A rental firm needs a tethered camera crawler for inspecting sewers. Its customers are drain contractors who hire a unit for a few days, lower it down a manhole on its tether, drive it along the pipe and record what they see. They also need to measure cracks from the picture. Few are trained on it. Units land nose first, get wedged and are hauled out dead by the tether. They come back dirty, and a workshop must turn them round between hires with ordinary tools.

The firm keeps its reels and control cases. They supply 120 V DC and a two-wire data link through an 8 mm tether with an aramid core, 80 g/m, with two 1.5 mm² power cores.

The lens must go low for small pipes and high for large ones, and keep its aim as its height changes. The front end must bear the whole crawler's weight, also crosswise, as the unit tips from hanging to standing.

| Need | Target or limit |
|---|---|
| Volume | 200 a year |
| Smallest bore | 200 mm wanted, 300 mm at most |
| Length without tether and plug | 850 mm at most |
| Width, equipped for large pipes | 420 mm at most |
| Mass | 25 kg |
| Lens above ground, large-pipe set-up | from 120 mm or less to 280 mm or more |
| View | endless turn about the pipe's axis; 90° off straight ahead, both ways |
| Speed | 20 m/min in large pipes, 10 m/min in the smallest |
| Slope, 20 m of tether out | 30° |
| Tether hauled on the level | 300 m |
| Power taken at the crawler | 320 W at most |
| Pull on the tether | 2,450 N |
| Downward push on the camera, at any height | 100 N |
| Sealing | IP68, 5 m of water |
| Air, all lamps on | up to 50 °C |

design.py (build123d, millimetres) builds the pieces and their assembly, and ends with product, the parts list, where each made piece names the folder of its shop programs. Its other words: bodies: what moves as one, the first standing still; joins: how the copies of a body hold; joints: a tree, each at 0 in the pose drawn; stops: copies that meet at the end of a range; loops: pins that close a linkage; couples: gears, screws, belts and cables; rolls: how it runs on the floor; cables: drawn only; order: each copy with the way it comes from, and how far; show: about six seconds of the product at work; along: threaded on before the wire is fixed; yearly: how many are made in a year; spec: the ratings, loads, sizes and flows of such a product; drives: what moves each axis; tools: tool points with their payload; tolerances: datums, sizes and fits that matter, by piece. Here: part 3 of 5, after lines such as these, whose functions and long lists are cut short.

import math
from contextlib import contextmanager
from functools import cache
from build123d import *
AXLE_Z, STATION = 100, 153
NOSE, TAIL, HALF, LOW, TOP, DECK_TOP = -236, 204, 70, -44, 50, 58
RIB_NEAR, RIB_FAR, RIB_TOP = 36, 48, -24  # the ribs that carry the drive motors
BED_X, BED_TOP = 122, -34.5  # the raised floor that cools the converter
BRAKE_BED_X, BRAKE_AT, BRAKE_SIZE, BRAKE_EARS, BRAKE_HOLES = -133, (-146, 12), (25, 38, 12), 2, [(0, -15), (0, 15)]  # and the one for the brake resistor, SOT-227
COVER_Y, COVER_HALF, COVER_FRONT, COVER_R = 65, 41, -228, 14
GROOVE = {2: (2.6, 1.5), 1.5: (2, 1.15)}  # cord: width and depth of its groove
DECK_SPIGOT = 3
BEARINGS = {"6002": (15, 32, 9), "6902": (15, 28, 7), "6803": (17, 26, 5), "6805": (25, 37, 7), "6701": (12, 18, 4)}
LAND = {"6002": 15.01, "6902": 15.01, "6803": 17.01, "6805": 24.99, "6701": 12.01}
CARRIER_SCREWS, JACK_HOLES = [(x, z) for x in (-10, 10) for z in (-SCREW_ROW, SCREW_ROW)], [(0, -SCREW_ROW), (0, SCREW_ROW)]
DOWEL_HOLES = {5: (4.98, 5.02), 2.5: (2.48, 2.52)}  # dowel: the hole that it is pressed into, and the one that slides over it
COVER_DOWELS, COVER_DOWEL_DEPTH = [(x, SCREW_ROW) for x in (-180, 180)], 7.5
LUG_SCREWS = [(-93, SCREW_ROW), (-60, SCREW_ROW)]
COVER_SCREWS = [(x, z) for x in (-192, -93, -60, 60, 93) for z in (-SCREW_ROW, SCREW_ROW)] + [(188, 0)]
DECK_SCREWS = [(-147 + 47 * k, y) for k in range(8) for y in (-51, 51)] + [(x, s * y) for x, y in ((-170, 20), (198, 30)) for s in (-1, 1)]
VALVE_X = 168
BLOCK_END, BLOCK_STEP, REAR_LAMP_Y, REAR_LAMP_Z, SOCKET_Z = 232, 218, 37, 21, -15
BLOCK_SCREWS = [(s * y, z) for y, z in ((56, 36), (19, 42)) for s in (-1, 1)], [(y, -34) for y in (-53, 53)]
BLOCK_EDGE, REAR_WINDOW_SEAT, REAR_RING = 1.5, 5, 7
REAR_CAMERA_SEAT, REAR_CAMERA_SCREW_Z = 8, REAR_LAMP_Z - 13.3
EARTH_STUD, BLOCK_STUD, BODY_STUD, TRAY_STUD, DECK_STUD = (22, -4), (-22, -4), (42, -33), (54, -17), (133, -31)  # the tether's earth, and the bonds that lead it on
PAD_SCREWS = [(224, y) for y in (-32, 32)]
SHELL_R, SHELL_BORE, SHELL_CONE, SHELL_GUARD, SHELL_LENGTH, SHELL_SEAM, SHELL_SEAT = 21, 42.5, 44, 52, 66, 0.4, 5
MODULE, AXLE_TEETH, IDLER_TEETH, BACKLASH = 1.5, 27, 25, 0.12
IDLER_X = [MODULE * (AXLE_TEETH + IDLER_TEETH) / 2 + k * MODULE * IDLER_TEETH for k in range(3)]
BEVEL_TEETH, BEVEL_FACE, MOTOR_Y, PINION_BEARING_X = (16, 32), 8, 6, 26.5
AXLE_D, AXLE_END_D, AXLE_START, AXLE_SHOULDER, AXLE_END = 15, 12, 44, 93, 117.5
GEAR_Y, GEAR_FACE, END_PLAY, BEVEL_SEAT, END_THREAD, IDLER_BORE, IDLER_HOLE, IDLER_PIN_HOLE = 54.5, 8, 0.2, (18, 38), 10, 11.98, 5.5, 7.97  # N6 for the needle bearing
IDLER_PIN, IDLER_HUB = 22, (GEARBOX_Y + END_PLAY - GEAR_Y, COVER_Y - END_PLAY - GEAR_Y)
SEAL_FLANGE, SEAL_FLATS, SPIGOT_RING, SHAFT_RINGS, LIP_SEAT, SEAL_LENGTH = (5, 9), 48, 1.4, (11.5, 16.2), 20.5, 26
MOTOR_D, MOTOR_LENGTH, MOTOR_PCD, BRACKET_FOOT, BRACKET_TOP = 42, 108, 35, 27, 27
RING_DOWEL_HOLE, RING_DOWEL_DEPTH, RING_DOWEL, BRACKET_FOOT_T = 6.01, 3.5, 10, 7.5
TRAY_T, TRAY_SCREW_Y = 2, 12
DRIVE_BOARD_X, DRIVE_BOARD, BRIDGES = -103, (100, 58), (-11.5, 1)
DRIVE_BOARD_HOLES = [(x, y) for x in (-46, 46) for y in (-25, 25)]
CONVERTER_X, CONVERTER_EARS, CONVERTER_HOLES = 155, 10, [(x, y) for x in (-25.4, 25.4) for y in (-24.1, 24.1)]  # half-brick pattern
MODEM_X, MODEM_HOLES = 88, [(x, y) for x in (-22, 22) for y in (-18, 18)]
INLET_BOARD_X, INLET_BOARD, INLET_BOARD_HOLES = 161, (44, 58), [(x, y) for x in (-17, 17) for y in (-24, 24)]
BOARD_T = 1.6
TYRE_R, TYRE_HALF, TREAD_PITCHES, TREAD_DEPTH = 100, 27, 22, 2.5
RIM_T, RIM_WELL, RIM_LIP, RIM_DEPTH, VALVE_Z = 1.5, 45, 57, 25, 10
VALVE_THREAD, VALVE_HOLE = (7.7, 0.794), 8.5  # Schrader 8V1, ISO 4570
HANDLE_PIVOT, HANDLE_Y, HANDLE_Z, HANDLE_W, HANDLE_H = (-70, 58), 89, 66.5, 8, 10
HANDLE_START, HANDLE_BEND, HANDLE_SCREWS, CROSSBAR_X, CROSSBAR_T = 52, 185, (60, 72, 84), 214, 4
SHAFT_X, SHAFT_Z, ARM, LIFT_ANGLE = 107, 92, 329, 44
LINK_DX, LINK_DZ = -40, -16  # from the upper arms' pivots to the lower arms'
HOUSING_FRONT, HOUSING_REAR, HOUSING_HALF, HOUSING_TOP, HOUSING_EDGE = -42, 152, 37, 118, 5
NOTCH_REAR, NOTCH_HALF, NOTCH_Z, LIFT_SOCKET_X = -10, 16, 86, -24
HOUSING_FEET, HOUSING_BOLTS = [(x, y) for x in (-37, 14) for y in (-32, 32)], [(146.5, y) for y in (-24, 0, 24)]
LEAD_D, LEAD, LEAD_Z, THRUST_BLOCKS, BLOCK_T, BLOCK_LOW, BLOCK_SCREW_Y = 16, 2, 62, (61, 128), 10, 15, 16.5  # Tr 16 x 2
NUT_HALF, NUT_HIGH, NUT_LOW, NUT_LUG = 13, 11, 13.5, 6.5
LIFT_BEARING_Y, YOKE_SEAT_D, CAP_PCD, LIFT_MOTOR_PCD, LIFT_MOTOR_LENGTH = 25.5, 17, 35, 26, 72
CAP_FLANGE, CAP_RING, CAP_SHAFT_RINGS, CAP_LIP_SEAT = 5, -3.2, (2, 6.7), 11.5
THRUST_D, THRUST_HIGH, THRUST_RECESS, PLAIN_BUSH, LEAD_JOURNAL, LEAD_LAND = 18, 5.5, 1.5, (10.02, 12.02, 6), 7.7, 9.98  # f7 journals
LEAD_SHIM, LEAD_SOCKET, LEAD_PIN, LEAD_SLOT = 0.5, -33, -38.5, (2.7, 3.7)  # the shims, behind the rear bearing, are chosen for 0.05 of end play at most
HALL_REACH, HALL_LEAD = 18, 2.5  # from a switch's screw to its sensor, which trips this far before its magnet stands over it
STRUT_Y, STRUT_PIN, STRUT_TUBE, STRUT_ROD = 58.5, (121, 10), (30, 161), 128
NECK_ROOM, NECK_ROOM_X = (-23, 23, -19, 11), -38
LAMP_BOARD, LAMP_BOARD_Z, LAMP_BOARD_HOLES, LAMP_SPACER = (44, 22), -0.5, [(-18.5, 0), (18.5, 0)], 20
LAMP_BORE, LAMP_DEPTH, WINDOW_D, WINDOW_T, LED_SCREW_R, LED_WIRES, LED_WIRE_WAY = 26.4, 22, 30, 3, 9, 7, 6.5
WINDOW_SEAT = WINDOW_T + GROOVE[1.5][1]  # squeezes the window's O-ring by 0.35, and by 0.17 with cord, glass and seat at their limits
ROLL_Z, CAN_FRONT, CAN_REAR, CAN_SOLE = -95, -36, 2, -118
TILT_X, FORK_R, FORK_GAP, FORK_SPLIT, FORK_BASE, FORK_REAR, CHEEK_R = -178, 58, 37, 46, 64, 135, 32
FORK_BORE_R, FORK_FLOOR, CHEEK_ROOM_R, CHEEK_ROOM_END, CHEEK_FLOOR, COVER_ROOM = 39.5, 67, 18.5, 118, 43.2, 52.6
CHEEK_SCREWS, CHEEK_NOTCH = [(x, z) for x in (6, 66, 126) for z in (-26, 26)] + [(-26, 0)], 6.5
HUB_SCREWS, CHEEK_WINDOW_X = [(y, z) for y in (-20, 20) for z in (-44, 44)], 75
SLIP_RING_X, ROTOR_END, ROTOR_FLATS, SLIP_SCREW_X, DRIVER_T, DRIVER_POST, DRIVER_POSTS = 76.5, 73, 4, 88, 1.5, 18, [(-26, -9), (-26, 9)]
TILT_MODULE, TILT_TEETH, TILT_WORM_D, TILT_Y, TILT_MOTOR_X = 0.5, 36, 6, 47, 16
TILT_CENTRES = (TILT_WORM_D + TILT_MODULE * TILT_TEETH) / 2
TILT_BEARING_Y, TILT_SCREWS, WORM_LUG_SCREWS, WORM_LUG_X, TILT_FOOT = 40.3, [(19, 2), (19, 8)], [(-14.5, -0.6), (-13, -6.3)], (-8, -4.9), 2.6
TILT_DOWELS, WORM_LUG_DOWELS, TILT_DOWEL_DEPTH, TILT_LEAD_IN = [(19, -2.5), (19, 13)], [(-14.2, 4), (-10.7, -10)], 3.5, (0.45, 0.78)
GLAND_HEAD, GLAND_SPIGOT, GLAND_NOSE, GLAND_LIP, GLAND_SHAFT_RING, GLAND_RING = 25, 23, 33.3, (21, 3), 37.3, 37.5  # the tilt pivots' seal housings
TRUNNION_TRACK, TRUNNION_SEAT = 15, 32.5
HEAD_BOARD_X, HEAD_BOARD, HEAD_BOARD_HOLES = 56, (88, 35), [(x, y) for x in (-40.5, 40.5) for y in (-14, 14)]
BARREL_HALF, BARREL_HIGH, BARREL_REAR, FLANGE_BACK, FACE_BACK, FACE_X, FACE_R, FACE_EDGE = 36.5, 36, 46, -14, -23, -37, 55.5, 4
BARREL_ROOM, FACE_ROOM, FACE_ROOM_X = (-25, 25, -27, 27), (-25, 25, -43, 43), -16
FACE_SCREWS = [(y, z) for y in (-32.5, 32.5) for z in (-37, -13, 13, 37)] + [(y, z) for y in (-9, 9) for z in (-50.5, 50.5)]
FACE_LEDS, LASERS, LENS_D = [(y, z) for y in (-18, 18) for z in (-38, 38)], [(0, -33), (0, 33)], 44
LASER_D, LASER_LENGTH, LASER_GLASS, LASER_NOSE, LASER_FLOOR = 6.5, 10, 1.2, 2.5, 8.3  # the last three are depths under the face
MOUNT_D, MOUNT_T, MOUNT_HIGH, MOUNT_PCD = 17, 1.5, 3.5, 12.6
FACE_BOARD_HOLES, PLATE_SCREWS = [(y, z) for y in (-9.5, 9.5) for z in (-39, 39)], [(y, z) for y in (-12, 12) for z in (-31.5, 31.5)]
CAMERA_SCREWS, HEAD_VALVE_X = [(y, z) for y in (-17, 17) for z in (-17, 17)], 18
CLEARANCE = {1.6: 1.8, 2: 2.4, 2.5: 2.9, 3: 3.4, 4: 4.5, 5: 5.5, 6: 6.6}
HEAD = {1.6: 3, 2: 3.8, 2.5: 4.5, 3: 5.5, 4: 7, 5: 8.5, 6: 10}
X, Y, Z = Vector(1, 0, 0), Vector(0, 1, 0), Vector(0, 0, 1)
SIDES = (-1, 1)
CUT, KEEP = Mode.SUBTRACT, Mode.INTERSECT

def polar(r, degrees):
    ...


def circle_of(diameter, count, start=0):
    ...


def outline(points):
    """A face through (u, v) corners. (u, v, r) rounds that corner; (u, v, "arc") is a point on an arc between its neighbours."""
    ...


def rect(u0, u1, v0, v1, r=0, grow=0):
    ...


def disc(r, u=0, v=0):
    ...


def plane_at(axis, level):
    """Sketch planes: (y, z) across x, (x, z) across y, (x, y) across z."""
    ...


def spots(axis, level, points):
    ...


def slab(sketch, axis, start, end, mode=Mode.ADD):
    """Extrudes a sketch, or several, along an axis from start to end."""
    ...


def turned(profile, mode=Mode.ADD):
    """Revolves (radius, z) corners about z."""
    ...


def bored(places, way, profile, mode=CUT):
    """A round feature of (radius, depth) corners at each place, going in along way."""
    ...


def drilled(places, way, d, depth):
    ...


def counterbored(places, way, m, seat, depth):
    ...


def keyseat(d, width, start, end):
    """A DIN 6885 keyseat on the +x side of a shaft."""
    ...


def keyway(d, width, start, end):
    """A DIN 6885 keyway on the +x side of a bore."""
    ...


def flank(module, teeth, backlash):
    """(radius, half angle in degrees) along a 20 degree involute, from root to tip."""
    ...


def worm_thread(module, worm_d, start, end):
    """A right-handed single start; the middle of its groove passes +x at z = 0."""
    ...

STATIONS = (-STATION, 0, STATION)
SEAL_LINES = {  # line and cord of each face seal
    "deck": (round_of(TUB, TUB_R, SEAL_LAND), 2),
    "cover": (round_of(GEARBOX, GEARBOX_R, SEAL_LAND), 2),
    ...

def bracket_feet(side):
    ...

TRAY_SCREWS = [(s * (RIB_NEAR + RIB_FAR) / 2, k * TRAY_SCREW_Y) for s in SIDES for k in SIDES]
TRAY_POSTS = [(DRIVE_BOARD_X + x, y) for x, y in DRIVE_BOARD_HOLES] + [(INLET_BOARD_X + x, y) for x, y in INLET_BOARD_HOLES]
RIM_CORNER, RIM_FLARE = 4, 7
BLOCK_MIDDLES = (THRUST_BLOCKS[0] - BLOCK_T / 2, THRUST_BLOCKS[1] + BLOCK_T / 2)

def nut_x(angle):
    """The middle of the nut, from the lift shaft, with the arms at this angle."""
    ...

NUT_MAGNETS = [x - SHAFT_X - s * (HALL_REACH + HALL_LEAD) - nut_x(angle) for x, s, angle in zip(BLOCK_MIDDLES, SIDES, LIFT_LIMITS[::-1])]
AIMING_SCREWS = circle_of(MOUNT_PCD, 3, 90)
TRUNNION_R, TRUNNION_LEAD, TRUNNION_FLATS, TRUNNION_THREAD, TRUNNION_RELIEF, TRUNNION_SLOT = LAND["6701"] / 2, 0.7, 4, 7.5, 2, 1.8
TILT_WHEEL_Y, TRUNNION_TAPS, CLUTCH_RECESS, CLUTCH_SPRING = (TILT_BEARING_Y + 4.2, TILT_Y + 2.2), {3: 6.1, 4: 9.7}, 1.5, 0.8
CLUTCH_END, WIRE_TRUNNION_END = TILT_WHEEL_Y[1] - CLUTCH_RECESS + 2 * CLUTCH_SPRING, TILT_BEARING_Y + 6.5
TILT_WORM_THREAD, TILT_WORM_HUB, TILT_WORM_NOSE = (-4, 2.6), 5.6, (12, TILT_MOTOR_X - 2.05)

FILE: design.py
def make_tilt_worm():
    """Its thrust goes into the lug one way and into the bracket the other."""
    (start, end), tip, (hub, nose) = TILT_WORM_THREAD, TILT_WORM_D / 2 + TILT_MODULE, TILT_WORM_NOSE
    journal, shoulder = WORM_LUG_X[0], WORM_LUG_X[1] + 0.05
    with BuildPart() as part:
        turned([(0, journal), (1.2, journal), (1.48, journal + 0.28), (1.48, shoulder), (2.3, shoulder), (2.3, start), (tip, start), (tip, end), (2.3, end), (2.3, TILT_WORM_HUB), (tip, TILT_WORM_HUB),
                (tip, hub), (2.7, hub), (2.7, nose), (1.51, nose), (1.51, TILT_WORM_HUB + 0.2), (0, TILT_WORM_HUB + 0.2)])
        worm_thread(TILT_MODULE, TILT_WORM_D, start, end)
        slab(disc(tip), "z", TILT_WORM_HUB, TILT_WORM_HUB + 0.2)
        drilled([(tip, 0, 9)], -X, 2, 2.6)
    return part.part


def make_tilt_bracket():
    face, axis = TILT_MOTOR_X, -TILT_CENTRES
    with BuildPart() as part:
        slab(rect(face - 2, face, axis - 6.3, axis + 6.3), "y", CHEEK_FLOOR, TILT_Y + 4)
        slab(rect(face - 2, face + 7, axis + 6.3, 16), "y", CHEEK_FLOOR, CHEEK_FLOOR + TILT_FOOT)
        drilled([(face, TILT_Y, axis)], -X, 4.1, 2)
        drilled([(face, TILT_Y, axis + s * 4.5) for s in SIDES], -X, CLEARANCE[1.6], 2)
        drilled(spots("y", CHEEK_FLOOR, TILT_SCREWS), Y, CLEARANCE[2], TILT_FOOT)
        drilled(spots("y", CHEEK_FLOOR, TILT_DOWELS), Y, DOWEL_HOLES[2.5][1], TILT_FOOT)
    return part.part


def make_worm_lug():
    (far, near), low, high = WORM_LUG_X, -TILT_CENTRES - 3, 3 - TILT_CENTRES
    with BuildPart() as part:
        slab(outline([(far, low), (near, low), (near, high), (far, high)]), "y", CHEEK_FLOOR, TILT_Y + 3)
        slab(outline([(far - 1, low), (near, low), (near, high), (-10, -4, 3.2), (-10, 6.5), (-17, 6.5), (-17, -6.5)]), "y", CHEEK_FLOOR, CHEEK_FLOOR + TILT_FOOT)
        drilled([(near, TILT_Y, -TILT_CENTRES)], -X, 3, near - far + 8)
        drilled(spots("y", CHEEK_FLOOR, WORM_LUG_SCREWS), Y, CLEARANCE[2], TILT_FOOT)
        drilled(spots("y", CHEEK_FLOOR, WORM_LUG_DOWELS), Y, DOWEL_HOLES[2.5][1], TILT_FOOT)
    return part.part


# ==== Bare circuit boards


def bare_board(shape, holes, d):
    slab(shape, "z", 0, BOARD_T)
    drilled(spots("z", 0, holes), Z, d, BOARD_T)

def centred(size, r):
    return rect(-size[0] / 2, size[0] / 2, -size[1] / 2, size[1] / 2, r)


def make_drive_board():
    with BuildPart() as part:
        bare_board(centred(DRIVE_BOARD, 3), DRIVE_BOARD_HOLES, 3.2)
    return part.part


def make_inlet_board():
    with BuildPart() as part:
        bare_board(centred(INLET_BOARD, 3), INLET_BOARD_HOLES, 3.2)
    return part.part


def make_lamp_board():
    with BuildPart() as part:
        bare_board(centred(LAMP_BOARD, 5), LAMP_BOARD_HOLES, 2.7)
    return part.part


def make_head_board():
    with BuildPart() as part:
        bare_board(centred(HEAD_BOARD, 3), HEAD_BOARD_HOLES, 2.2)
        drilled([(CHEEK_WINDOW_X - HEAD_BOARD_X, 0, 0)], Z, 12, BOARD_T)
    return part.part


LED_BOARD_D, FACE_BOARD, FACE_BOARD_BORE, FACE_WIRES = 26, (48, 84), 37, 24


def make_led_board():
    with BuildPart() as part:
        bare_board(disc(LED_BOARD_D / 2), [(0, s * LED_SCREW_R) for s in SIDES], 2.2)
    return part.part


def make_face_board():
    with BuildPart() as part:
        bare_board(centred(FACE_BOARD, 8), FACE_BOARD_HOLES, 2.2)
        drilled([(0, 0, 0)], Z, FACE_BOARD_BORE, BOARD_T)
    return part.part


# ==== Bought parts, modelled to their sizes


def hex_socket(across, top, depth):
    slab(outline(circle_of(across / math.cos(math.radians(30)), 6)), "z", top - depth, top, CUT)


def shank(m, length):
    return [(0, -length), (0.38 * m, -length), (m / 2, 0.12 * m - length)]


@cache
def make_cap_screw(m, length):
    with BuildPart() as part:
        turned([*shank(m, length), (m / 2, 0), (HEAD[m] / 2, 0), (HEAD[m] / 2, 0.9 * m), (0.45 * HEAD[m], m), (0, m)])
        hex_socket(0.8 * m, m, 0.55 * m)
    return part.part


@cache
def make_button_screw(m, length):
    r, high = min(0.95 * m, 5.25), 0.55 * m
    with BuildPart() as part:
        turned([*shank(m, length), (m / 2, 0), (r, 0), (r, 0.15 * high), (0.76 * r, 0.68 * high, "arc"), (0.42 * r, high), (0, high)])
        hex_socket(0.6 * m, high, 0.35 * m)
    return part.part


@cache
def make_sunk_screw(m, length):
    with BuildPart() as part:
        turned([*shank(m, length), (m / 2, -0.62 * m), (1.12 * m, 0), (0, 0)])
        hex_socket(0.6 * m, 0, 0.44 * m)
    return part.part


@cache
def make_set_screw(m, length):
    with BuildPart() as part:
        turned([*shank(m, length), (m / 2, 0), (0, 0)])
        hex_socket(0.5 * m, 0, 0.39 * length)
    return part.part


@cache
def make_ring(bore, outside, length):
    """Washers, spacers and lip seals."""
    with BuildPart() as part:
        turned([(bore / 2, 0), (outside / 2, 0), (outside / 2, length), (bore / 2, length)])
    return part.part


@cache
def make_round(d, length, edge=0.2):
    """Dowels, windows, magnets and lasers."""
    with BuildPart() as part:
        turned([(0, 0), (d / 2 - edge, 0), (d / 2, edge), (d / 2, length - edge), (d / 2 - edge, length), (0, length)])
    return part.part


def race(seat, back, width):
    edge = seat + math.copysign(0.3, back - seat)
    turned([(back, 0), (edge, 0), (seat, 0.3), (seat, width - 0.3), (edge, width), (back, width)])


def make_inner_ring(number):
    bore, outside, width = BEARINGS[number]
    with BuildPart() as part:
        race(bore / 2, bore / 2 + 0.16 * (outside - bore), width)
    return part.part


def make_outer_ring(number):
    bore, outside, width = BEARINGS[number]
    with BuildPart() as part:
        race(outside / 2, bore / 2 + 0.16 * (outside - bore) + 0.3, width)
    return part.part


@cache
def make_o_ring(bore, cord):
    with BuildPart() as part:
        Torus((bore + cord) / 2, cord / 2)
    return part.part


@cache
def make_face_seal(name):
    """An O-ring as it lies in its groove; z = 0 is the face."""
    line, cord = SEAL_LINES[name]
    path = Pos(0, 0, cord / 2 - GROOVE[cord][1]) * rect(*line).outer_wire()
    with BuildPart() as part:
        with BuildSketch(Plane(path @ 0, z_dir=path % 0)):
            Circle(cord / 2)
        sweep(path=path)
    return part.part


@cache
def make_key(width, length):
    """z = 0 is its end, x = 0 the floor of its seat."""
    with BuildPart() as part:
        slab(rect(-width / 2, width / 2, 0, length, width / 2), "x", 0, width)
    return part.part


def make_lock_nut():
    with BuildPart() as part:
        slab(outline(circle_of(11.5, 6)), "z", 0, 5.2)
        turned([(0, 5.2), (4.7, 5.2), (4, 7), (0, 7)])
        drilled([(0, 0, 0)], Z, 6, 7)
    return part.part


def make_spindle_nut():
    with BuildPart() as part:
        turned([(10, 0), (16, 0), (16, 4.3), (13, 6), (10, 6)])
        slab([Rot(0, 0, a) * rect(14, 17, -2, 2) for a in range(0, 360, 90)], "z", 0, 6, CUT)
    return part.part


def make_thrust_bearing():
    """Housing washer and ball cage."""
    with BuildPart() as part:
        turned([(5.1, 0), (THRUST_D / 2, 0), (THRUST_D / 2, THRUST_HIGH - 1.7), (5.1, THRUST_HIGH - 1.7)])
    return part.part


def make_thrust_washer():
    with BuildPart() as part:
        turned([(5, THRUST_HIGH - 1.6), (THRUST_D / 2 - 0.1, THRUST_HIGH - 1.6), (THRUST_D / 2 - 0.1, THRUST_HIGH), (5, THRUST_HIGH)])
    return part.part


def make_disc_spring(bore, outside, thick, high):
    """As fitted."""
    with BuildPart() as part:
        turned([(outside / 2, 0), (outside / 2, thick), (bore / 2, high), (bore / 2, high - thick)])
    return part.part


DRIVE_SHAFT, LIFT_SHAFT, ROLL_SHAFT, TILT_SHAFT = (8, 26), (6, 22), (3, 15, 0.5), (3, 9, 0.5)  # diameter, length, depth of a flat
DRIVE_KEY, LIFT_MOTOR_X = (13, 25), THRUST_BLOCKS[0] - BLOCK_T - SHAFT_X


def motor_case(d, length, gearhead, pilot, shaft, screws, m):
    """A gearmotor's face is z = 0; its encoder caps the far end."""
    turned([(0, -length), (0.42 * d, -length), (0.42 * d, -0.88 * length), (0.48 * d, -0.88 * length), (0.48 * d, -gearhead), (d / 2, -gearhead), (d / 2, 0), (pilot / 2, 0), (pilot / 2, 1.5), (shaft / 2 + 0.05, 1.5), (shaft / 2 + 0.05, -6), (0, -6)])
    drilled(spots("z", 0, screws), -Z, m, 2 * m)


DRIVE_MOTOR_SCREWS, LIFT_MOTOR_SCREWS, ROLL_MOTOR_SCREWS, TILT_MOTOR_SCREWS = circle_of(MOTOR_PCD, 4, 45), circle_of(LIFT_MOTOR_PCD, 4, 45), [(0, -5.5), (0, 5.5)], [(-4.5, 0), (4.5, 0)]


def make_drive_motor():
    with BuildPart() as part:
        motor_case(MOTOR_D, MOTOR_LENGTH, 42, 25, DRIVE_SHAFT[0], DRIVE_MOTOR_SCREWS, 3)
        slab(disc(5.1), "z", -6, -4, CUT)
    return part.part


def make_lift_motor():
    with BuildPart() as part:
        motor_case(32, LIFT_MOTOR_LENGTH, 30, 16, LIFT_SHAFT[0], LIFT_MOTOR_SCREWS, 3)
    return part.part


def make_roll_motor():
    with BuildPart() as part:
        motor_case(16, 33, 14, 6, ROLL_SHAFT[0], ROLL_MOTOR_SCREWS, 2)
    return part.part


def make_tilt_motor():
    with BuildPart() as part:
        slab(rect(-6, 6, -5, 5), "z", -9, 0)
        slab(disc(6) & rect(-6, 6, -5, 5), "z", -31, -9)
        slab(disc(2), "z", 0, 0.7)
        drilled([(0, 0, 0.7)], -Z, 3.1, 6.7)
        drilled(spots("z", 0, TILT_MOTOR_SCREWS), -Z, 1.6, 3.2)
    return part.part


@cache
def make_motor_shaft(d, length, flat):
    with BuildPart() as part:
        slab(disc(d / 2), "z", -5.9, length)
        slab(rect(d / 2 - flat, d, -d, d), "z", 4, length, CUT)
    return part.part


def make_drive_motor_shaft():
    with BuildPart() as part:
        slab(disc(DRIVE_SHAFT[0] / 2), "z", -5.9, DRIVE_SHAFT[1])
        slab(disc(5), "z", -5.9, -4.1)  # the collar that keeps it in its gearhead
        keyseat(DRIVE_SHAFT[0], 3, *DRIVE_KEY)  # such gearheads come with a 3 mm key, a size over DIN 6885's for this shaft
    return part.part


def make_lift_motor_shaft():
    d, length = LIFT_SHAFT
    with BuildPart() as part:
        slab(disc(d / 2), "z", -5.9, length)
        drilled([(d / 2, 0, LEAD_PIN - LIFT_MOTOR_X)], -X, 2.5, d)
    return part.part


def bevel_gear(teeth, mate, bore, hub, end, first):
    """A straight bevel gear; the origin is its cone's apex, and its first tooth stands at that angle from +x."""
    r, z, cone = MODULE * teeth / 2, MODULE * mate / 2, math.atan2(teeth, mate)
    distance, virtual = math.hypot(r, z), teeth / math.cos(cone)
    toe, back = 1 - BEVEL_FACE / distance, MODULE * virtual / 2
    heel = lambda out, across=0: Vector(r + out * math.cos(cone), across, z - out * math.sin(cone))
    side = [(back - 1.6 * MODULE, 0.85 * flank(MODULE, virtual, 0.25)[0][1]), *flank(MODULE, virtual, 0.25)]
    corners = [heel(polar(q, a)[0] - back, polar(q, a)[1]) for q, a in [(q, -a) for q, a in side] + side[::-1]]
    tooth = Solid.make_loft([Wire.make_polygon([c * k for c in corners]) for k in (toe, 1)], ruled=True)
    root, under = heel(-1.25 * MODULE), heel(-2.4 * MODULE)
    turned([(bore / 2, under.Z * toe), (under.X * toe, under.Z * toe), (root.X * toe, root.Z * toe), (root.X, root.Z), (under.X, under.Z), (hub / 2, under.Z + 0.5), (hub / 2, end), (bore / 2, end)])
    add([Rot(0, 0, first + 360 * k / teeth) * tooth for k in range(teeth)])


BEVEL_END, PINION_END, BEVEL_SCREW_Z = BEVEL_SEAT[1] - MOTOR_Y, 35, 25


def make_bevel_wheel():
    with BuildPart() as part:
        bevel_gear(*BEVEL_TEETH[::-1], AXLE_END_D + 0.02, 26, BEVEL_END, 0)
        keyway(AXLE_END_D, 4, 0, BEVEL_END)
        drilled([(0, -13, BEVEL_SCREW_Z)], Y, 4, 26)
    return part.part


def make_bevel_pinion():
    with BuildPart() as part:
        bevel_gear(*BEVEL_TEETH, DRIVE_SHAFT[0] + 0.02, LAND["6803"], PINION_END, 180 / BEVEL_TEETH[0])
        slab(disc(9.9) - disc(6), "z", PINION_BEARING_X - 1.6, PINION_BEARING_X)
        keyway(DRIVE_SHAFT[0], 3, 0, PINION_END)
    return part.part


def both_sides(half):
    """Closes a half section that runs from the bead to the crown."""
    return half + [(p[0], -p[1], *p[2:]) for p in half[-2::-1]]


TYRE_BEAD = RIM_WELL + RIM_T
TYRE_INSIDE = [(TYRE_BEAD, 16), (55, 19.5), (72, 23.5, "arc"), (85, 19.5), (91.3, 10.5, "arc"), (93.5, 0)]


@cache
def make_tyre():
    seat, floor = RIM_DEPTH - RIM_T, TYRE_R - TREAD_DEPTH
    wall = [(TYRE_BEAD, seat, RIM_FLARE - RIM_T - 0.01), (RIM_LIP + 0.3, seat), (RIM_LIP + 1.5, 25.2), (66, 26.3), (66.5, TYRE_HALF), (68, TYRE_HALF), (68.5, 26.6), (76, 26.4, "arc"), (83, 24.5), (floor - 3.9, 14.3, "arc"), (floor, 0)]
    with BuildPart() as tread:
        turned(both_sides([(82, 23.5), (82, 26.6), (TYRE_R - 4.2, 16, "arc"), (TYRE_R, 0)]) + both_sides([(83, 23), (92.5, 12.5, "arc"), (95.5, 0)])[::-1])
    half = math.pi * TYRE_R / TREAD_PITCHES - 1.5
    block = lambda z, k: outline([(-k * half, z - 2.2), (0, z - 7), (k * half, z - 2.2), (k * half, z + 2.2), (0, z + 7), (-k * half, z + 2.2)])
    rows = [(0, 1, 0), (-11.5, 0.98, 0.5), (11.5, 0.98, 0.5), (-23, 0.9, 0), (23, 0.9, 0)]
    blocks = [(Solid.extrude(plane_at("x", 70) * block(z, k), X * 40).intersect(tread.part).solids()[0], shift) for z, k, shift in rows]
    spews = [(Plane((r, 0, s * z), z_dir=(way, 0, s * math.sqrt(1 - way**2))) * Solid.make_cylinder(0.55, length), shift) for s in SIDES for r, z, way, length, shift in ((88, 21.5, 0.75, 13, 0), (76, 25.5, 0.1, 11, 0.5)) if s > 0 or r > 80]
    with BuildPart() as part:
        turned(both_sides(wall) + both_sides(TYRE_INSIDE)[::-1])
        add([Rot(0, 0, 360 * (k + shift) / TREAD_PITCHES) * lug for lug, shift in blocks + spews for k in range(TREAD_PITCHES)])
    return part.part


def make_inner_tube():
    with BuildPart() as part:
        turned(both_sides(TYRE_INSIDE))
        turned(both_sides([(TYRE_BEAD + 1.5, 15.2), (55.3, 18.5), (72, 22.5, "arc"), (84.3, 18.8), (90.4, 10.1, "arc"), (92.5, 0)]), CUT)
        drilled([(TYRE_BEAD - 1, 0, VALVE_Z)], X, VALVE_THREAD[0] - 0.2, 4)
    return part.part


VALVE_KNEE, VALVE_WAY, VALVE_LENGTH = Vector(RIM_WELL - 6, 0, VALVE_Z), Vector(-0.5, -0.3, 0.8).normalized(), 27


def make_tyre_valve():
    with BuildPart() as part:
        with BuildLine():
            FilletPolyline((TYRE_BEAD + 2.5, 0, VALVE_Z), VALVE_KNEE, VALVE_KNEE + VALVE_WAY * VALVE_LENGTH, radius=9)
        with BuildSketch(Plane((TYRE_BEAD + 2.5, 0, VALVE_Z), z_dir=X)):
            Circle(VALVE_THREAD[0] / 2)
        sweep()
    return part.part


def make_valve_cap():
    with BuildPart() as part:
        slab(outline(circle_of(12.6, 6)), "z", -5, 8)
        turned([(0, -5), (6.3, -5), (6.3, 7), (5.3, 8), (4, 8), (4, 7.6), (0, 7.6)], KEEP)
        drilled([(0, 0, -5)], Z, VALVE_THREAD[0], 5)
    return part.part


def strut_eye(length):
    slab(outline([(-6, length), (-6, 0), (0, -6, "arc"), (6, 0), (6, length)]), "y", -3, 3)
    drilled([(0, -3, 0)], Y, 8.1, 6)


def make_strut_tube():
    start, end = STRUT_TUBE
    with BuildPart() as part:
        strut_eye(9)
        turned([(0, 8), (6, 8), (6, start - 1), (7.5, start), (7.5, end - 15), (7, end - 14), (7.5, end - 13), (7.5, end - 1), (6.5, end), (3.05, end), (3.05, start + 10), (0, start + 10)])
    return part.part


def make_strut_rod():
    with BuildPart() as part:
        strut_eye(11)
        turned([(0, 10), (5.5, 10), (5.5, 19), (3, 19), (3, STRUT_ROD), (0, STRUT_ROD)])
    return part.part


def make_reflector(depth):
    """It stands on the LED board, clear of the window; its rim is the inner wall of the O-ring's groove."""
    r, rim, foot = LAMP_BORE / 2 - 0.1, WINDOW_T + 0.3, depth - BOARD_T
    waist = min((rim + foot) / 2 + 1, foot - 5)  # clear of the board's screws
    with BuildPart() as part:
        turned([(12.2, rim), (r, rim), (r, rim + 2), (10.3, waist + 0.4, "arc"), (4.6, foot - 0.8), (4.6, foot), (3, foot), (3, foot - 0.8), (9.4, waist, "arc")])
        bored([(*polar(9.6, 45 * k), rim) for k in range(8)], Z, [(2.8, 0), (2.2, 0.25 * depth), (0.6, 0.35 * depth)])
    return part.part


def make_zoom_camera():
    """z = 0 is its mounting face, with the lens toward -z."""
    with BuildPart() as part:
        slab(rect(-21, 21, -21, 21, 3), "z", 0, 48)
        turned([(0, -8), (6, -7.4, "arc"), (10, -6), (10, -9), (12.5, -9), (12.5, -11), (15, -11), (15, -14), (17.5, -14), (17.5, 0), (0, 0)])
        drilled(spots("z", 0, CAMERA_SCREWS), Z, 2, 5)
    return part.part


def make_rear_camera():
    with BuildPart() as part:
        turned([(0, REAR_CAMERA_SEAT + 2), (5, REAR_CAMERA_SEAT + 2), (5, REAR_CAMERA_SEAT), (10, REAR_CAMERA_SEAT), (10, BLOCK_END - TAIL), (0, BLOCK_END - TAIL)])
    return part.part


def make_slip_ring():
    with BuildPart() as part:
        turned([(0, 24), (6.25, 24), (6.25, 0), (2.55, 0), (2.55, 6), (0, 6)])
    return part.part


def make_slip_ring_rotor():
    with BuildPart() as part:
        slab(disc(2.5), "z", ROTOR_END - SLIP_RING_X, 5.9)
        slab([rect(-3, 3, s * ROTOR_FLATS / 2, s * 3) for s in SIDES], "z", ROTOR_END - SLIP_RING_X, -0.5, CUT)
    return part.part


@cache
def make_socket(thread, length, d, high):
    """A bulkhead socket; z = 0 is the wall."""
    with BuildPart() as part:
        turned([(0, -length), (thread / 2, -length), (thread / 2, 0), (thread / 2 + 3.5, 0), (thread / 2 + 3.5, 3), (d / 2, 3), (d / 2, high), (0, high)])
    return part.part


@cache
def make_plug(d, nut, back, length):
    """A plug whose coupling nut screws 8 onto its socket; z = 0 is the socket's mouth."""
    with BuildPart() as part:
        turned([(d / 2, -8), (nut / 2 - 0.6, -8), (nut / 2, -7.4), (nut / 2, -1), (nut / 2 - 0.8, 0), (nut / 2, 1), (nut / 2, 8), (back / 2, 8), (back / 2, length - 1), (back / 2 - 1, length), (0, length), (0, 0), (d / 2, 0)])
    return part.part


PLUG_X = BLOCK_STEP + 22
SHELL_X = PLUG_X + 8
GUARD_START, GUARD_NECK, GUARD_BEND, GUARD_DROOP, GUARD_LENGTH = SHELL_X + SHELL_GUARD, 15, 80, 15, 224
GUARD_KNEE = Pos(-GUARD_BEND, 0, GUARD_NECK) * Rot(0, -GUARD_DROOP, 0) * Pos(GUARD_BEND, 0, 0)


def make_bend_guard():
    coils = [p for k in range(2, GUARD_LENGTH - 2, 4) for p in ((9, k), (8, k + 1.4), (9, k + 2.8))]
    section = disc(9) - disc(7)
    with BuildPart() as part:
        slab(section, "z", 0, GUARD_NECK)
        revolve(Pos(0, 0, GUARD_NECK) * section, Axis((-GUARD_BEND, 0, GUARD_NECK), -Y), GUARD_DROOP)
        add(GUARD_KNEE * Solid.revolve(Plane.XZ * outline([(7, 0), (9, 0), *coils, (9, GUARD_LENGTH), (7, GUARD_LENGTH)]), 360, Axis.Z))
    return part.part


LINK_R, LINK_STRAIGHT, ROPE_EYE_LENGTH = 7.75, 33.5, 36


def oval(r, straight, wire):
    """A closed link that runs along +x from the origin."""
    path = rect(0, straight + 2 * r, -r, r, r).outer_wire()
    sweep(Plane(path @ 0, z_dir=path % 0) * disc(wire / 2), path)


def make_quick_link():
    with BuildPart() as part:
        oval(LINK_R, LINK_STRAIGHT, 4)
        slab(Pos(LINK_R, 0) * outline(circle_of(8, 6)), "x", LINK_R + 7, LINK_R + LINK_STRAIGHT - 7)
    return part.part


def make_rope_eye():
    with BuildPart() as part:
        oval(5, 14, 3)
        slab(rect(-5, 5, -3, 3, 2.9), "x", ROPE_EYE_LENGTH - 14, ROPE_EYE_LENGTH)
    return part.part


def make_thin_nut(m, flats, high):
    with BuildPart() as part:
        slab(outline(circle_of(flats / math.cos(math.radians(30)), 6)), "z", 0, high)
        drilled([(0, 0, 0)], Z, m, high)
    return part.part


def valve_body(thread, high):
    turned([(0, -7), (thread / 2, -7), (thread / 2, 0), (thread / 2 + 2, 0), (thread / 2 + 2, 2), (4, 2), (4, high), (0, high)])


def make_fill_valve():
    with BuildPart() as part:
        valve_body(8, 15)
        slab(outline(circle_of(11.5, 6)), "z", 15, 30)
        drilled([(0, 0, 30)], -Z, 8, 0.4)
    return part.part


def make_head_valve():
    """An elbow, whose cap points to the rear under the barrel."""
    with BuildPart() as part:
        valve_body(6, 11.5)
        slab(disc(3.5, 0, 7), "x", 0, 9)
        slab(Pos(0, 7) * outline(circle_of(11.5, 6)), "x", 9, 20)
    return part.part


@cache
def make_module(length, width, high, holes=()):
    with BuildPart() as part:
        slab(centred((length, width), 1.5), "z", 0, high)
        if holes:
            drilled(spots("z", 0, holes), Z, 3, 6)
    return part.part


def make_converter():
    with BuildPart() as part:
        slab(centred((61, 58), 1.5), "z", 0, 12.7)
        counterbored(spots("z", 12.7, CONVERTER_HOLES), -Z, 3, 12.7 - CONVERTER_EARS, 12.7)
    return part.part


def make_brake_resistor():
    width, length, high = BRAKE_SIZE
    with BuildPart() as part:
        slab(centred((width, length), 3), "z", 0, high)
        counterbored(spots("z", high, BRAKE_HOLES), -Z, 3, high - BRAKE_EARS, high)
    return part.part


def make_clinch_nut():
    with BuildPart() as part:
        turned([(2, -0.9), (2.7, -0.9), (2.7, 0), (3.95, 0), (3.95, 2), (2, 2)])
    return part.part


def make_collimator():
    """z = 0 lies behind the LED lens; the far end cups the LED."""
    with BuildPart() as part:
        turned([(0, 0), (4.95, 0), (4.95, 2.6), (4.3, 6.6, "arc"), (2.8, 10), (2.3, 10), (2.3, 7.6), (0, 7.6)])
    return part.part


def make_earth_lug():
    with BuildPart() as part:
        slab([disc(4), rect(0, 12, -2.2, 2.2)], "z", 0, 0.8)
        slab(rect(7, 12, -2.2, 2.2), "z", 0, 4)
        drilled([(0, 0, 0)], Z, 4.3, 0.8)
    return part.part


def make_grommet():
    with BuildPart() as part:
        turned([(1, -0.7), (2.6, -0.7), (2.6, 0), (2, 0), (2, 1.5), (2.6, 1.5), (2.6, 2.2), (1, 2.2)])
    return part.part


def make_limit_switch():
    with BuildPart() as part:
        slab(rect(-4, HALL_REACH + 2, -2.5, 2.5, 1), "z", 0, 4)
        slab(rect(-2.35, 2.35, -1.35, 1.35, 1.35), "z", 0, 4, CUT)
    return part.part


# ==== Assembly: each copy's place, body and joins, in the order of fitting

# Screws, nuts and the wire trunnion go in with medium threadlocker; the axles' end screws, which come off in use, have wedge-lock washers.
PLACES, BODIES, JOINS, ORDER = {}, {"frame": []}, [], [[]]
TRAVEL = 250
AHEAD = lambda place, way=Z: [round(v, 5) for v in (place * Pos(way)).position - place.position]


def at(origin, z_dir, x_dir=None):
    return Plane(origin=origin, x_dir=x_dir, z_dir=z_dir).location


def copy(piece, place, body):
    PLACES.setdefault(piece, []).append(place)
    name = f"{piece}-{len(PLACES[piece])}"
    BODIES.setdefault(body, []).append(name)
    return name


def step(names, place, way, **how):
    ORDER[-1].append({"put": names, **({"from": AHEAD(place, way), "travel": TRAVEL} if ORDER[-1] and way else {}), **how})


def put(piece, place, body="frame", way=Z, join=None, **how):
    """Fits one copy, which comes from way in its own coordinates."""
    name = copy(piece, place, body)
    step([name], place, way, **how)
    if join:
        JOINS.append([name, join[1], join[0]])
    return name


def put_all(piece, places, body="frame", way=Z, join=None):
    names = [copy(piece, place, body) for place in places]
    step(names, places[0], way)
    JOINS.extend([name, join[1], join[0]] for name in names if join)
    return names


def screws(piece, frame, points, way, body="frame"):
    return put_all(piece, [frame * at(p, way) for p in points], body)


def put_unit(pieces, place, bodies, way=Z, turn=0):
    """A bought unit: its fixed and its moving part."""
    names = [copy(pieces[0], place, bodies[0]), copy(pieces[1], place * Rot(0, 0, turn), bodies[1])]
    step(names, place, way)
    return names


def put_bearing(number, place, bodies, way=Z, join=None):
    outer, inner = put_unit([f"Bearing {number} outer ring", f"Bearing {number} inner ring"], place, bodies, way)
    if join:
        JOINS.append([outer, join[1], join[0]])
    return outer, inner


def put_key(width, length, shaft, d, start, body, then=Z):
    put(f"Key {width}x{length}", shaft * Pos(d / 2 - 0.6 * width, 0, start), body, None, path=[AHEAD(shaft, 2 * width * X), AHEAD(shaft, 120 * then)])


@contextmanager
def aside(name, place, way, **how):
    """A group that is built on the bench and then fitted as one."""
    ORDER.append([])
    yield
    steps = ORDER.pop()
    ORDER[-1].append({"group": name, "steps": steps})
    step(["@" + name], place, way, **how)


def put_lamp(place, body, reflector="Reflector", depth=LAMP_DEPTH):
    """place: the mouth of a lamp socket, z inward and x toward the wire way."""
    board = place * Pos(0, 0, depth) * Rot(180, 0, 0)
    led = put("LED board", board, body)
    screws("Cap screw M2x4", board, [(0, s * LED_SCREW_R, BOARD_T) for s in SIDES], Z, body)
    put(reflector, place, body, -Z, ("glue", led))
    put("O-ring 27x1.5", place * Pos(0, 0, (WINDOW_T + WINDOW_SEAT) / 2), body, -Z)
    put("Lamp window", place, body, -Z)


def put_earth(stud):
    """The washer's teeth bite through the anodising, and the thread is bare."""
    put("Toothed lock washer M4", stud)
    put("Earth lug", stud * Pos(0, 0, 0.5))
    put("Cap screw M4x8", stud * Pos(0, 0, 1.3))


def put_seal(name, frame, axis, level, way, body="frame"):
    """Lays a face O-ring into its groove; way is the side that the groove opens to."""
    plane = plane_at(axis, level)
    depth = 2 * GROOVE[SEAL_LINES[name][1]][1] - SEAL_LINES[name][1]
    facing = plane.z_dir.dot(way) > 0
    put(f"O-ring for {name}", frame * plane.location * Pos(0, 0, 0 if facing else depth), body, Z if facing else -Z)


HULL = Pos(0, 0, AXLE_Z)
UPPER = HULL * at((SHAFT_X, 0, SHAFT_Z), Y, (polar(-1, -LIFT_ANGLE)[0], 0, polar(1, LIFT_ANGLE)[1]))
LOWER = Pos(LINK_DX, 0, LINK_DZ) * UPPER
CARRIER = Pos((UPPER * Pos(ARM, 0, 0)).position)
FORK = CARRIER * Pos(TILT_X, 0, ROLL_Z)
ROLL = FORK * at((0, 0, 0), X, Z)
LEAD_AXIS = HULL * at((SHAFT_X, 0, LEAD_Z), X, Z)
NUT = LEAD_AXIS * Pos(0, 0, nut_x(LIFT_ANGLE))
SIDE = {-1: "left", 1: "right"}
TRAIN = [-STATION, *[-x for x in IDLER_X[::-1]], 0, *IDLER_X, STATION]
STUDS = {  # x is the way that each lug points
    "tether": HULL * at((TAIL, *EARTH_STUD), -X, Z),
    "block": HULL * at((TAIL, *BLOCK_STUD), -X, -Z),
    "body": HULL * at((*BODY_STUD, RIB_TOP), Z, X),
    "tray": HULL * at((*TRAY_STUD, BRACKET_TOP + TRAY_T), Z, -Y),
    "deck": HULL * at((*DECK_STUD, TOP - DECK_SPIGOT), -Z, -X),
}
GEARS, TYRES, MOTORS, BEVELS = {}, {}, {}, {}


def across(s, x=0, y=0, z=0, frame=HULL):
    """A place whose z points out of side s."""
    return frame * at((x, s * y, z), s * Y, X)


def spinner(s, x):
    """The body that turns at x in a side's gear train."""
    axles = {-STATION: "front wheel", 0: "middle wheel", STATION: "rear wheel"}
    return f"{SIDE[s]} {axles.get(x) or f'idler {TRAIN.index(x)}'}"


def fit_gear_case(s, hull):
    put_all("Idler pin", [across(s, x, COVER_Y - END_PLAY - IDLER_PIN) for x in TRAIN if x not in STATIONS], join=("press", hull))
    put_all("Dowel 5x12", [across(s, 0, COVER_Y - COVER_DOWEL_DEPTH) * Pos(*p) for p in COVER_DOWELS], join=("press", hull))
    for x in STATIONS:
        body, place = spinner(s, x), across(s, x)
        with aside(f"{body} axle", place, Z):  # both bearings are pressed on by their inner rings
            shaft = put("Axle" if x else "Middle axle", place, body)
            put_key(5, 10, place, AXLE_D, GEAR_Y + 0.2, body)
            GEARS[body] = put("Axle gear", across(s, x, GEAR_Y), body)
            for y, way in ((AXLE_START, -Z), (COVER_Y, Z)):
                JOINS.append([put_bearing("6002", across(s, x, y), ("frame", body), way)[1], shaft, "press"])
    for x in TRAIN:
        if x not in STATIONS:
            body, place = spinner(s, x), across(s, x, GEAR_Y)
            with aside(body, place, Z):
                GEARS[body] = put("Idler", place, body)
                put("Needle bearing", place * Pos(0, 0, IDLER_HUB[0] + 0.5), body, -Z, ("press", GEARS[body]))
    put_seal("cover", HULL, "y", s * COVER_Y, s * Y)
    put("Side cover", across(s, 0, COVER_Y))
    screws("Countersunk screw M4x12", HULL, spots("y", s * HALF, [p for p in COVER_SCREWS if p not in LUG_SCREWS]), s * Y)
    for x in STATIONS:
        place = across(s, x, COVER_Y)
        with aside(f"{spinner(s, x)} seals", place, Z):
            carrier = put("Seal carrier", place)
            put_all("O-ring 15x2", [place * Pos(0, 0, z + 1.3) for z in SHAFT_RINGS])
            put("O-ring 41x2", place * Pos(0, 0, SPIGOT_RING + 1.3), way=-Z)
            put("Lip seal 15x24", place * Pos(0, 0, LIP_SEAT), join=("press", carrier))
        screws("Cap screw M4x16", place, spots("z", SEAL_FLANGE[1], CARRIER_SCREWS), Z)
    body, apex = spinner(s, 0), across(s, 0, MOTOR_Y)
    put_key(4, 14, across(s), AXLE_END_D, BEVEL_SEAT[0] + 3, body, -s * Y)
    BEVELS[s] = [put("Bevel wheel", apex, body, None, path=[[0, -s * 22, 0], [0, 0, 90]])]
    screws("Set screw M4x6", HULL, [(0, s * (MOTOR_Y + BEVEL_SCREW_Z), AXLE_END_D / 2 + 6)], Z, body)


def fit_drive_motor(s):
    body, bracket = f"{SIDE[s]} motor", HULL * at((s * RIB_FAR, s * MOTOR_Y, 0), -s * X, -s * Y)
    with aside(body, HULL, None, path=[[0, -s * 4, 0], [0, 0, 120]]):
        seat, apex, motor = put("Motor bracket", bracket), HULL * at((0, s * MOTOR_Y, 0), s * X, Z), bracket * Rot(0, 0, 90)
        with aside(f"{SIDE[s]} pinion", apex, -Z):  # its bearing is pressed on at the bench, and slides into the bracket with retaining compound
            BEVELS[s].append(put("Bevel pinion", apex, body))
            JOINS.append([put_bearing("6803", apex * Pos(0, 0, PINION_BEARING_X), ("frame", body), Z, ("glue", seat))[1], BEVELS[s][-1], "press"])
        with aside(f"keyed {body}", motor, -Z):
            MOTORS[body] = put_unit(["Drive motor", "Drive motor shaft"], motor, ("frame", body))
            put_key(3, DRIVE_KEY[1] - DRIVE_KEY[0], motor, DRIVE_SHAFT[0], DRIVE_KEY[0], body)
        screws("Cap screw M3x10", bracket, spots("z", 6, DRIVE_MOTOR_SCREWS), Z)
    put_all("Ring dowel", [HULL * Pos(p) for p in spots("z", RIB_TOP - RING_DOWEL_DEPTH + 0.7, bracket_feet(s))])  # through the feet, once the bevels mesh
    put_all("Thick washer M4", [HULL * Pos(p) for p in spots("z", RIB_TOP + BRACKET_FOOT_T, bracket_feet(s))])
    screws("Cap screw M4x20", HULL, spots("z", RIB_TOP + BRACKET_FOOT_T + 2, bracket_feet(s)), Z)


def fit_power():
    """Converter and brake resistor lie in heat paste on the hull's floor. Their screws bear on metal of their base plates, and earth them through the hull's bare threads."""
    place = HULL * Pos(CONVERTER_X, 0, BED_TOP)
    put("DC converter", place)
    put_all("Toothed lock washer M3", [place * Pos(p) for p in spots("z", CONVERTER_EARS, CONVERTER_HOLES)])
    screws("Cap screw M3x16", place, spots("z", CONVERTER_EARS + 0.4, CONVERTER_HOLES), Z)
    place = HULL * Pos(*BRAKE_AT, BED_TOP)
    put("Brake resistor", place)
    screws("Cap screw M3x8", place, spots("z", BRAKE_EARS, BRAKE_HOLES), Z)


TRAY_TOP = BRACKET_TOP + TRAY_T
DRIVE_BOARD_AT, INLET_BOARD_AT = (HULL * Pos(x, 0, BRACKET_TOP + 6) for x in (DRIVE_BOARD_X, INLET_BOARD_X))

def fit_electronics():
    put_earth(STUDS["body"])
    with aside("electronics tray", HULL, Z):
        tray = put("Tray", HULL * Pos(0, 0, BRACKET_TOP))
        put_all("Standoff", [HULL * Pos(*p, BRACKET_TOP) for p in TRAY_POSTS], way=-Z, join=("press", tray))
        put("Clinch nut M4", HULL * at((*TRAY_STUD, BRACKET_TOP), -Z), join=("press", tray))
        put("Gap pad", HULL * Pos(DRIVE_BOARD_X + BRIDGES[0], BRIDGES[1], TRAY_TOP), join=("glue", tray))  # leads the bridges' heat into the tray
        for piece, place, holes in (("Drive board", DRIVE_BOARD_AT, DRIVE_BOARD_HOLES), ("Inlet board", INLET_BOARD_AT, INLET_BOARD_HOLES)):
            put(piece, place)
            screws("Cap screw M3x6", place, spots("z", BOARD_T, holes), Z)
        put("Modem", HULL * Pos(MODEM_X, 0, TRAY_TOP))
        screws("Cap screw M3x6", HULL * Pos(MODEM_X, 0, BRACKET_TOP), spots("z", 0, MODEM_HOLES), -Z)
        put("Desiccant pack", HULL * Pos(10, 0, TRAY_TOP), join=("glue", tray))  # on double-sided tape, which peels off
    screws("Cap screw M3x8", HULL, spots("z", TRAY_TOP, TRAY_SCREWS), Z)
    put_earth(STUDS["tray"])


def fit_tail():
    put_seal("tail", HULL, "x", TAIL, X)
    with aside("rear block", HULL, X):
        block = put("Rear block", HULL)
        for s in SIDES:
            mouth = HULL * at((BLOCK_END, s * REAR_LAMP_Y, REAR_LAMP_Z), -X, -s * Y)
            put_lamp(mouth * Pos(0, 0, REAR_RING), "frame", "Short reflector", LAMP_DEPTH - REAR_RING)
            put("Lamp ring", mouth, way=-Z)
        port = HULL * at((BLOCK_END, 0, REAR_LAMP_Z), -X)
        put("Rear camera", port)
        keeper = HULL * at((TAIL, 0, REAR_CAMERA_SCREW_Z), -X)
        put("Wide washer M3", keeper)
        put("Cap screw M3x6", keeper * Pos(0, 0, 0.8))
        put("Rear window", port * Pos(0, 0, REAR_WINDOW_SEAT - WINDOW_T), way=-Z, join=("glue", block))
        put("Tether socket", HULL * at((BLOCK_STEP, 0, SOCKET_Z), X))
        put_earth(STUDS["tether"])
        put_earth(STUDS["block"])
    screws("Cap screw M5x30", HULL, spots("x", BLOCK_END - 7, BLOCK_SCREWS[0]), X)
    screws("Cap screw M5x20", HULL, spots("x", BLOCK_STEP - 3, BLOCK_SCREWS[1]), X)
    put("Handle pad", HULL)
    screws("Cap screw M4x12", HULL, spots("z", HANDLE_Z - CROSSBAR_T - 7, PAD_SCREWS), Z)


def fit_deck():
    """The deck takes the lift drive on the bench. The lift's leads have loops that reach their sockets while it is held over the open hull."""
    put_seal("deck", HULL, "z", TOP, Z)
    with aside("deck with lift drive", HULL, Z):
        put("Deck", HULL)
        put("Fill valve", HULL * Pos(VALVE_X, 0, DECK_TOP))
        put_seal("housing", HULL, "z", DECK_TOP, Z)
        fit_lift_drive()
    screws("Cap screw M4x10", HULL, spots("z", DECK_TOP - 4.2, DECK_SCREWS), Z)


def fit_thrust_block(place, shim=0):
    block = put("Thrust block", place)
    put("Plain bush", place * Pos(0, 0, LEAD_JOURNAL - PLAIN_BUSH[2]), way=-Z, join=("press", block))
    if shim:
        put("Shim pack", place * at((0, 0, THRUST_RECESS), -Z))
    put_unit(["Thrust bearing", "Thrust washer"], place * at((0, 0, THRUST_RECESS - shim), -Z), ("frame", "lead screw"))


def fit_lift_drive():
    arms = "upper arms"
    with aside("lift drive", HULL, Z):
        put("Lift housing", HULL)
        put("Lift yoke", UPPER, arms, None, path=[[0, 0, -80]])
        with aside("lift shaft", UPPER, -Z):
            shaft = put("Lift shaft", UPPER, arms)
            put_key(5, 36, UPPER, YOKE_SEAT_D, -18, arms)
        for s in SIDES:
            ring = put_bearing("6902", across(s, SHAFT_X, LIFT_BEARING_Y, SHAFT_Z), ("frame", arms))[1]
            JOINS.append([ring, shaft, "press"])
            place = across(s, SHAFT_X, HOUSING_HALF, SHAFT_Z)
            with aside(f"{SIDE[s]} lift cap", place, Z):
                cap = put("Lift cap", place)
                put("O-ring 25.5x1.5", place * Pos(0, 0, CAP_RING + 1), way=-Z)
                put_all("O-ring 15x2", [place * Pos(0, 0, z + 1.3) for z in CAP_SHAFT_RINGS])
                put("Lip seal 15x24", place * Pos(0, 0, CAP_LIP_SEAT), join=("press", cap))
            screws("Cap screw M3x10", place, spots("z", CAP_FLANGE, circle_of(CAP_PCD, 4, 45)), Z)
        with aside("screw drive", HULL, -Z):
            front, rear = (HULL * at((x, 0, LEAD_Z), k * X, k * Y) for x, k in zip(THRUST_BLOCKS, SIDES))
            fit_thrust_block(front)
            MOTORS["lift"] = put_unit(["Lift motor", "Lift motor shaft"], LEAD_AXIS * Pos(0, 0, LIFT_MOTOR_X), ("frame", "lead screw"), -Z)
            screws("Cap screw M3x14", front, spots("z", 0, LIFT_MOTOR_SCREWS), -Z)
            put("Lead screw", LEAD_AXIS, "lead screw")
            put("Spring pin", LEAD_AXIS * at((-8, 0, LEAD_PIN), X), "lead screw", join=("press", MOTORS["lift"][1]))
            with aside("lead nut", LEAD_AXIS, Z):
                nut = put("Lead nut", NUT, "lead nut")
                put_all("Magnet", [NUT * at((2 - NUT_LOW, 0, round(z, 1)), -X) for z in NUT_MAGNETS], "lead nut", join=("glue", nut))
            with aside("rear thrust block", HULL, X):
                fit_thrust_block(rear, LEAD_SHIM)
        under = LEAD_Z - BLOCK_LOW
        screws("Cap screw M3x40", HULL, [(x, s * BLOCK_SCREW_Y, under) for x in BLOCK_MIDDLES for s in SIDES], -Z)
        # Each switch reaches under the nut, and is set along its slot with the drive running on the bench
        put_all("Limit switch", [HULL * at((x, 0, under), -Z, -s * X) for x, s in zip(BLOCK_MIDDLES, SIDES)])
        screws("Cap screw M2.5x8", HULL, [(x, 0, under - 4) for x in BLOCK_MIDDLES], -Z)
        put("Lift socket", HULL * Pos(LIFT_SOCKET_X, 0, NOTCH_Z))
    screws("Cap screw M4x12", HULL, spots("z", DECK_TOP + 5, HOUSING_FEET), Z)
    screws("Cap screw M4x50", HULL, spots("z", HOUSING_TOP - 17, HOUSING_BOLTS), Z)


HEAD_BOARD_AT = FORK * at((HEAD_BOARD_X, -CHEEK_FLOOR - 1, 0), -Y, X)
FACE_BOARD_AT = FORK * at((FACE_BACK + BOARD_T, 0, 0), -X, -Y)
LAMP_BOARD_AT = CARRIER * at((NECK_ROOM_X + LAMP_SPACER, 0, LAMP_BOARD_Z), X, Y)


def fit_barrel(fork):
    barrel, right, left = put("Barrel", FORK, "barrel", -X), across(1, frame=FORK), across(-1, frame=FORK)
    put("O-ring 5x1.5", right * Pos(0, 0, TRUNNION_SEAT - TRUNNION_FLATS - GROOVE[1.5][1] / 2), "barrel")
    for piece, place in (("Drive trunnion", right), ("Wire trunnion", left)):
        with aside(f"gland of the {piece.lower()}", place, Z):
            gland = put("Tilt gland", place, "fork", join=("press", fork))
            put("O-ring 15x1.5", place * Pos(0, 0, GLAND_SHAFT_RING + 1), "fork")
            put("O-ring 20.5x1.5", place * Pos(0, 0, GLAND_RING + 1), "fork", -Z)
            put("Lip seal 15x21", place * Pos(0, 0, GLAND_NOSE), "fork", -Z, ("press", gland))
        if place is right:
            trunnion = put(piece, place, "barrel")
            screws("Cap screw M4x12", FORK, [(0, BARREL_ROOM[1], 0)], -Y, "barrel")
        else:
            with aside(piece.lower(), place, Z):
                trunnion = put(piece, place, "barrel")
                put("O-ring 10.5x1.5", place * Pos(0, 0, TRUNNION_SEAT - TRUNNION_RELIEF / 2), "barrel", -Z)
        JOINS.append([put_bearing("6701", place * Pos(0, 0, TILT_BEARING_Y), ("fork", "barrel"))[1], trunnion, "press"])
    GEARS["barrel"] = put("Tilt wheel", right * Pos(0, 0, TILT_Y), "barrel")
    for turn, way in ((180, -Z), (0, Z)):
        put("Clutch spring", right * Pos(0, 0, CLUTCH_END - CLUTCH_SPRING) * Rot(turn, 0, 0), "barrel", way)
    put("Wide washer M3", right * Pos(0, 0, CLUTCH_END), "barrel")
    put("Button screw M3x6", right * Pos(0, 0, CLUTCH_END + 0.8), "barrel")
    put("Angle magnet", left * Pos(0, 0, TILT_BEARING_Y + 4.5), "barrel", join=("glue", "Wire trunnion-1"))  # the head board reads the tilt from it, behind the clutch
    mount = FORK * at((FACE_ROOM_X, 0, 0), X, Y)
    with aside("zoom camera", mount, -Z):
        put("Zoom camera", mount, "barrel")
        put("Camera plate", mount * Pos(0, 0, -1.5), "barrel", -Z)
        put("Grommet", mount * Pos(0, FACE_WIRES, -1.5), "barrel", -Z)
        screws("Cap screw M2x5", mount, spots("z", -1.5, CAMERA_SCREWS), -Z, "barrel")
    screws("Button screw M2.5x6", mount, spots("z", -1.5, PLATE_SCREWS), -Z, "barrel")
    put_seal("face", FORK, "x", FACE_BACK, -X, "barrel")
    with aside("faceplate", FORK, -X):
        face = put("Faceplate", FORK, "barrel")
        for piece, depth, points in (("Camera window", 1.5, [(0, 0)]), ("Collimator", 3, FACE_LEDS), ("LED lens", 1, FACE_LEDS), ("Laser window", LASER_GLASS - 1, LASERS)):
            put_all(piece, [FORK * at(p, X) for p in spots("x", FACE_X + depth, points)], "barrel", -Z, ("glue", face))
        for name, spot in zip(("lower laser", "upper laser"), spots("x", FACE_X, LASERS)):
            port, squeezed = FORK * at(spot, X, Y), GROOVE[1.5][1]
            put("O-ring 6.5x1.5", port * Pos(0, 0, LASER_FLOOR + squeezed / 2), "barrel")
            with aside(name, port, Z):
                holder = put("Laser mount", port * Pos(0, 0, LASER_FLOOR + squeezed), "barrel")
                put("Laser", port * Pos(0, 0, LASER_NOSE), "barrel", join=("glue", holder))
            screws("Cap screw M2x6", port, spots("z", LASER_FLOOR + squeezed + MOUNT_T, AIMING_SCREWS), Z, "barrel")
        put("Face board", FACE_BOARD_AT, "barrel", -Z)  # its copper lies in heat paste on the faceplate, which cools the LEDs
        screws("Cap screw M2x5", FACE_BOARD_AT, spots("z", 0, FACE_BOARD_HOLES), -Z, "barrel")
    screws("Cap screw M2.5x10", FORK, spots("x", FACE_BACK - 4, FACE_SCREWS), -X, "barrel")
    put("Head valve", FORK * at((HEAD_VALVE_X, 0, -BARREL_HIGH), -Z), "barrel")


def fit_cheeks():
    worm = FORK * at((0, TILT_Y, -TILT_CENTRES), X, Z)
    put_all("Dowel 2.5x6", [FORK * at(p, Y) for p in spots("y", CHEEK_FLOOR - TILT_DOWEL_DEPTH, TILT_DOWELS + WORM_LUG_DOWELS)], "fork", join=("press", "Fork-1"))
    with aside("tilt drive", FORK, Y):
        put("Tilt bracket", FORK, "fork")
        motor = FORK * at((TILT_MOTOR_X, TILT_Y, -TILT_CENTRES), -X, Z)
        MOTORS["tilt"] = put_unit(["Tilt motor", "Tilt motor shaft"], motor, ("fork", "tilt worm"), -Z)
        screws("Cap screw M1.6x4", motor, spots("z", 2, TILT_MOTOR_SCREWS), Z, "fork")
        GEARS["tilt worm"] = put("Tilt worm", worm, "tilt worm", -Z)
        screws("Set screw M2x2.5", worm, [(TILT_SHAFT[0] / 2 - TILT_SHAFT[2] + 2.5, 0, 9)], X, "tilt worm")
        put("Worm lug", FORK, "fork", -X)
    screws("Cap screw M2x6", FORK, spots("y", CHEEK_FLOOR + TILT_FOOT, TILT_SCREWS + WORM_LUG_SCREWS), Y, "fork")
    put_all("Spacer M2x1", [HEAD_BOARD_AT * Pos(x, y, -1) for x, y in HEAD_BOARD_HOLES], "fork")
    put("Head board", HEAD_BOARD_AT, "fork")
    screws("Cap screw M2x6", HEAD_BOARD_AT, spots("z", BOARD_T, HEAD_BOARD_HOLES), Z, "fork")


def close_cheeks():
    """Once slip ring, roll motor and home switch are plugged into the head board."""
    for s in SIDES:
        put_seal("cheek", FORK, "y", s * FORK_SPLIT, s * Y, "fork")
        put("Cheek cover", across(s, frame=FORK), "fork")
        screws("Cap screw M2.5x8", FORK, spots("y", s * (FORK_SPLIT + 2.5), CHEEK_SCREWS[:-1]), s * Y, "fork")
        screws("Cap screw M2.5x12", FORK, spots("y", s * (FORK_SPLIT + CHEEK_NOTCH), CHEEK_SCREWS[-1:]), s * Y, "fork")
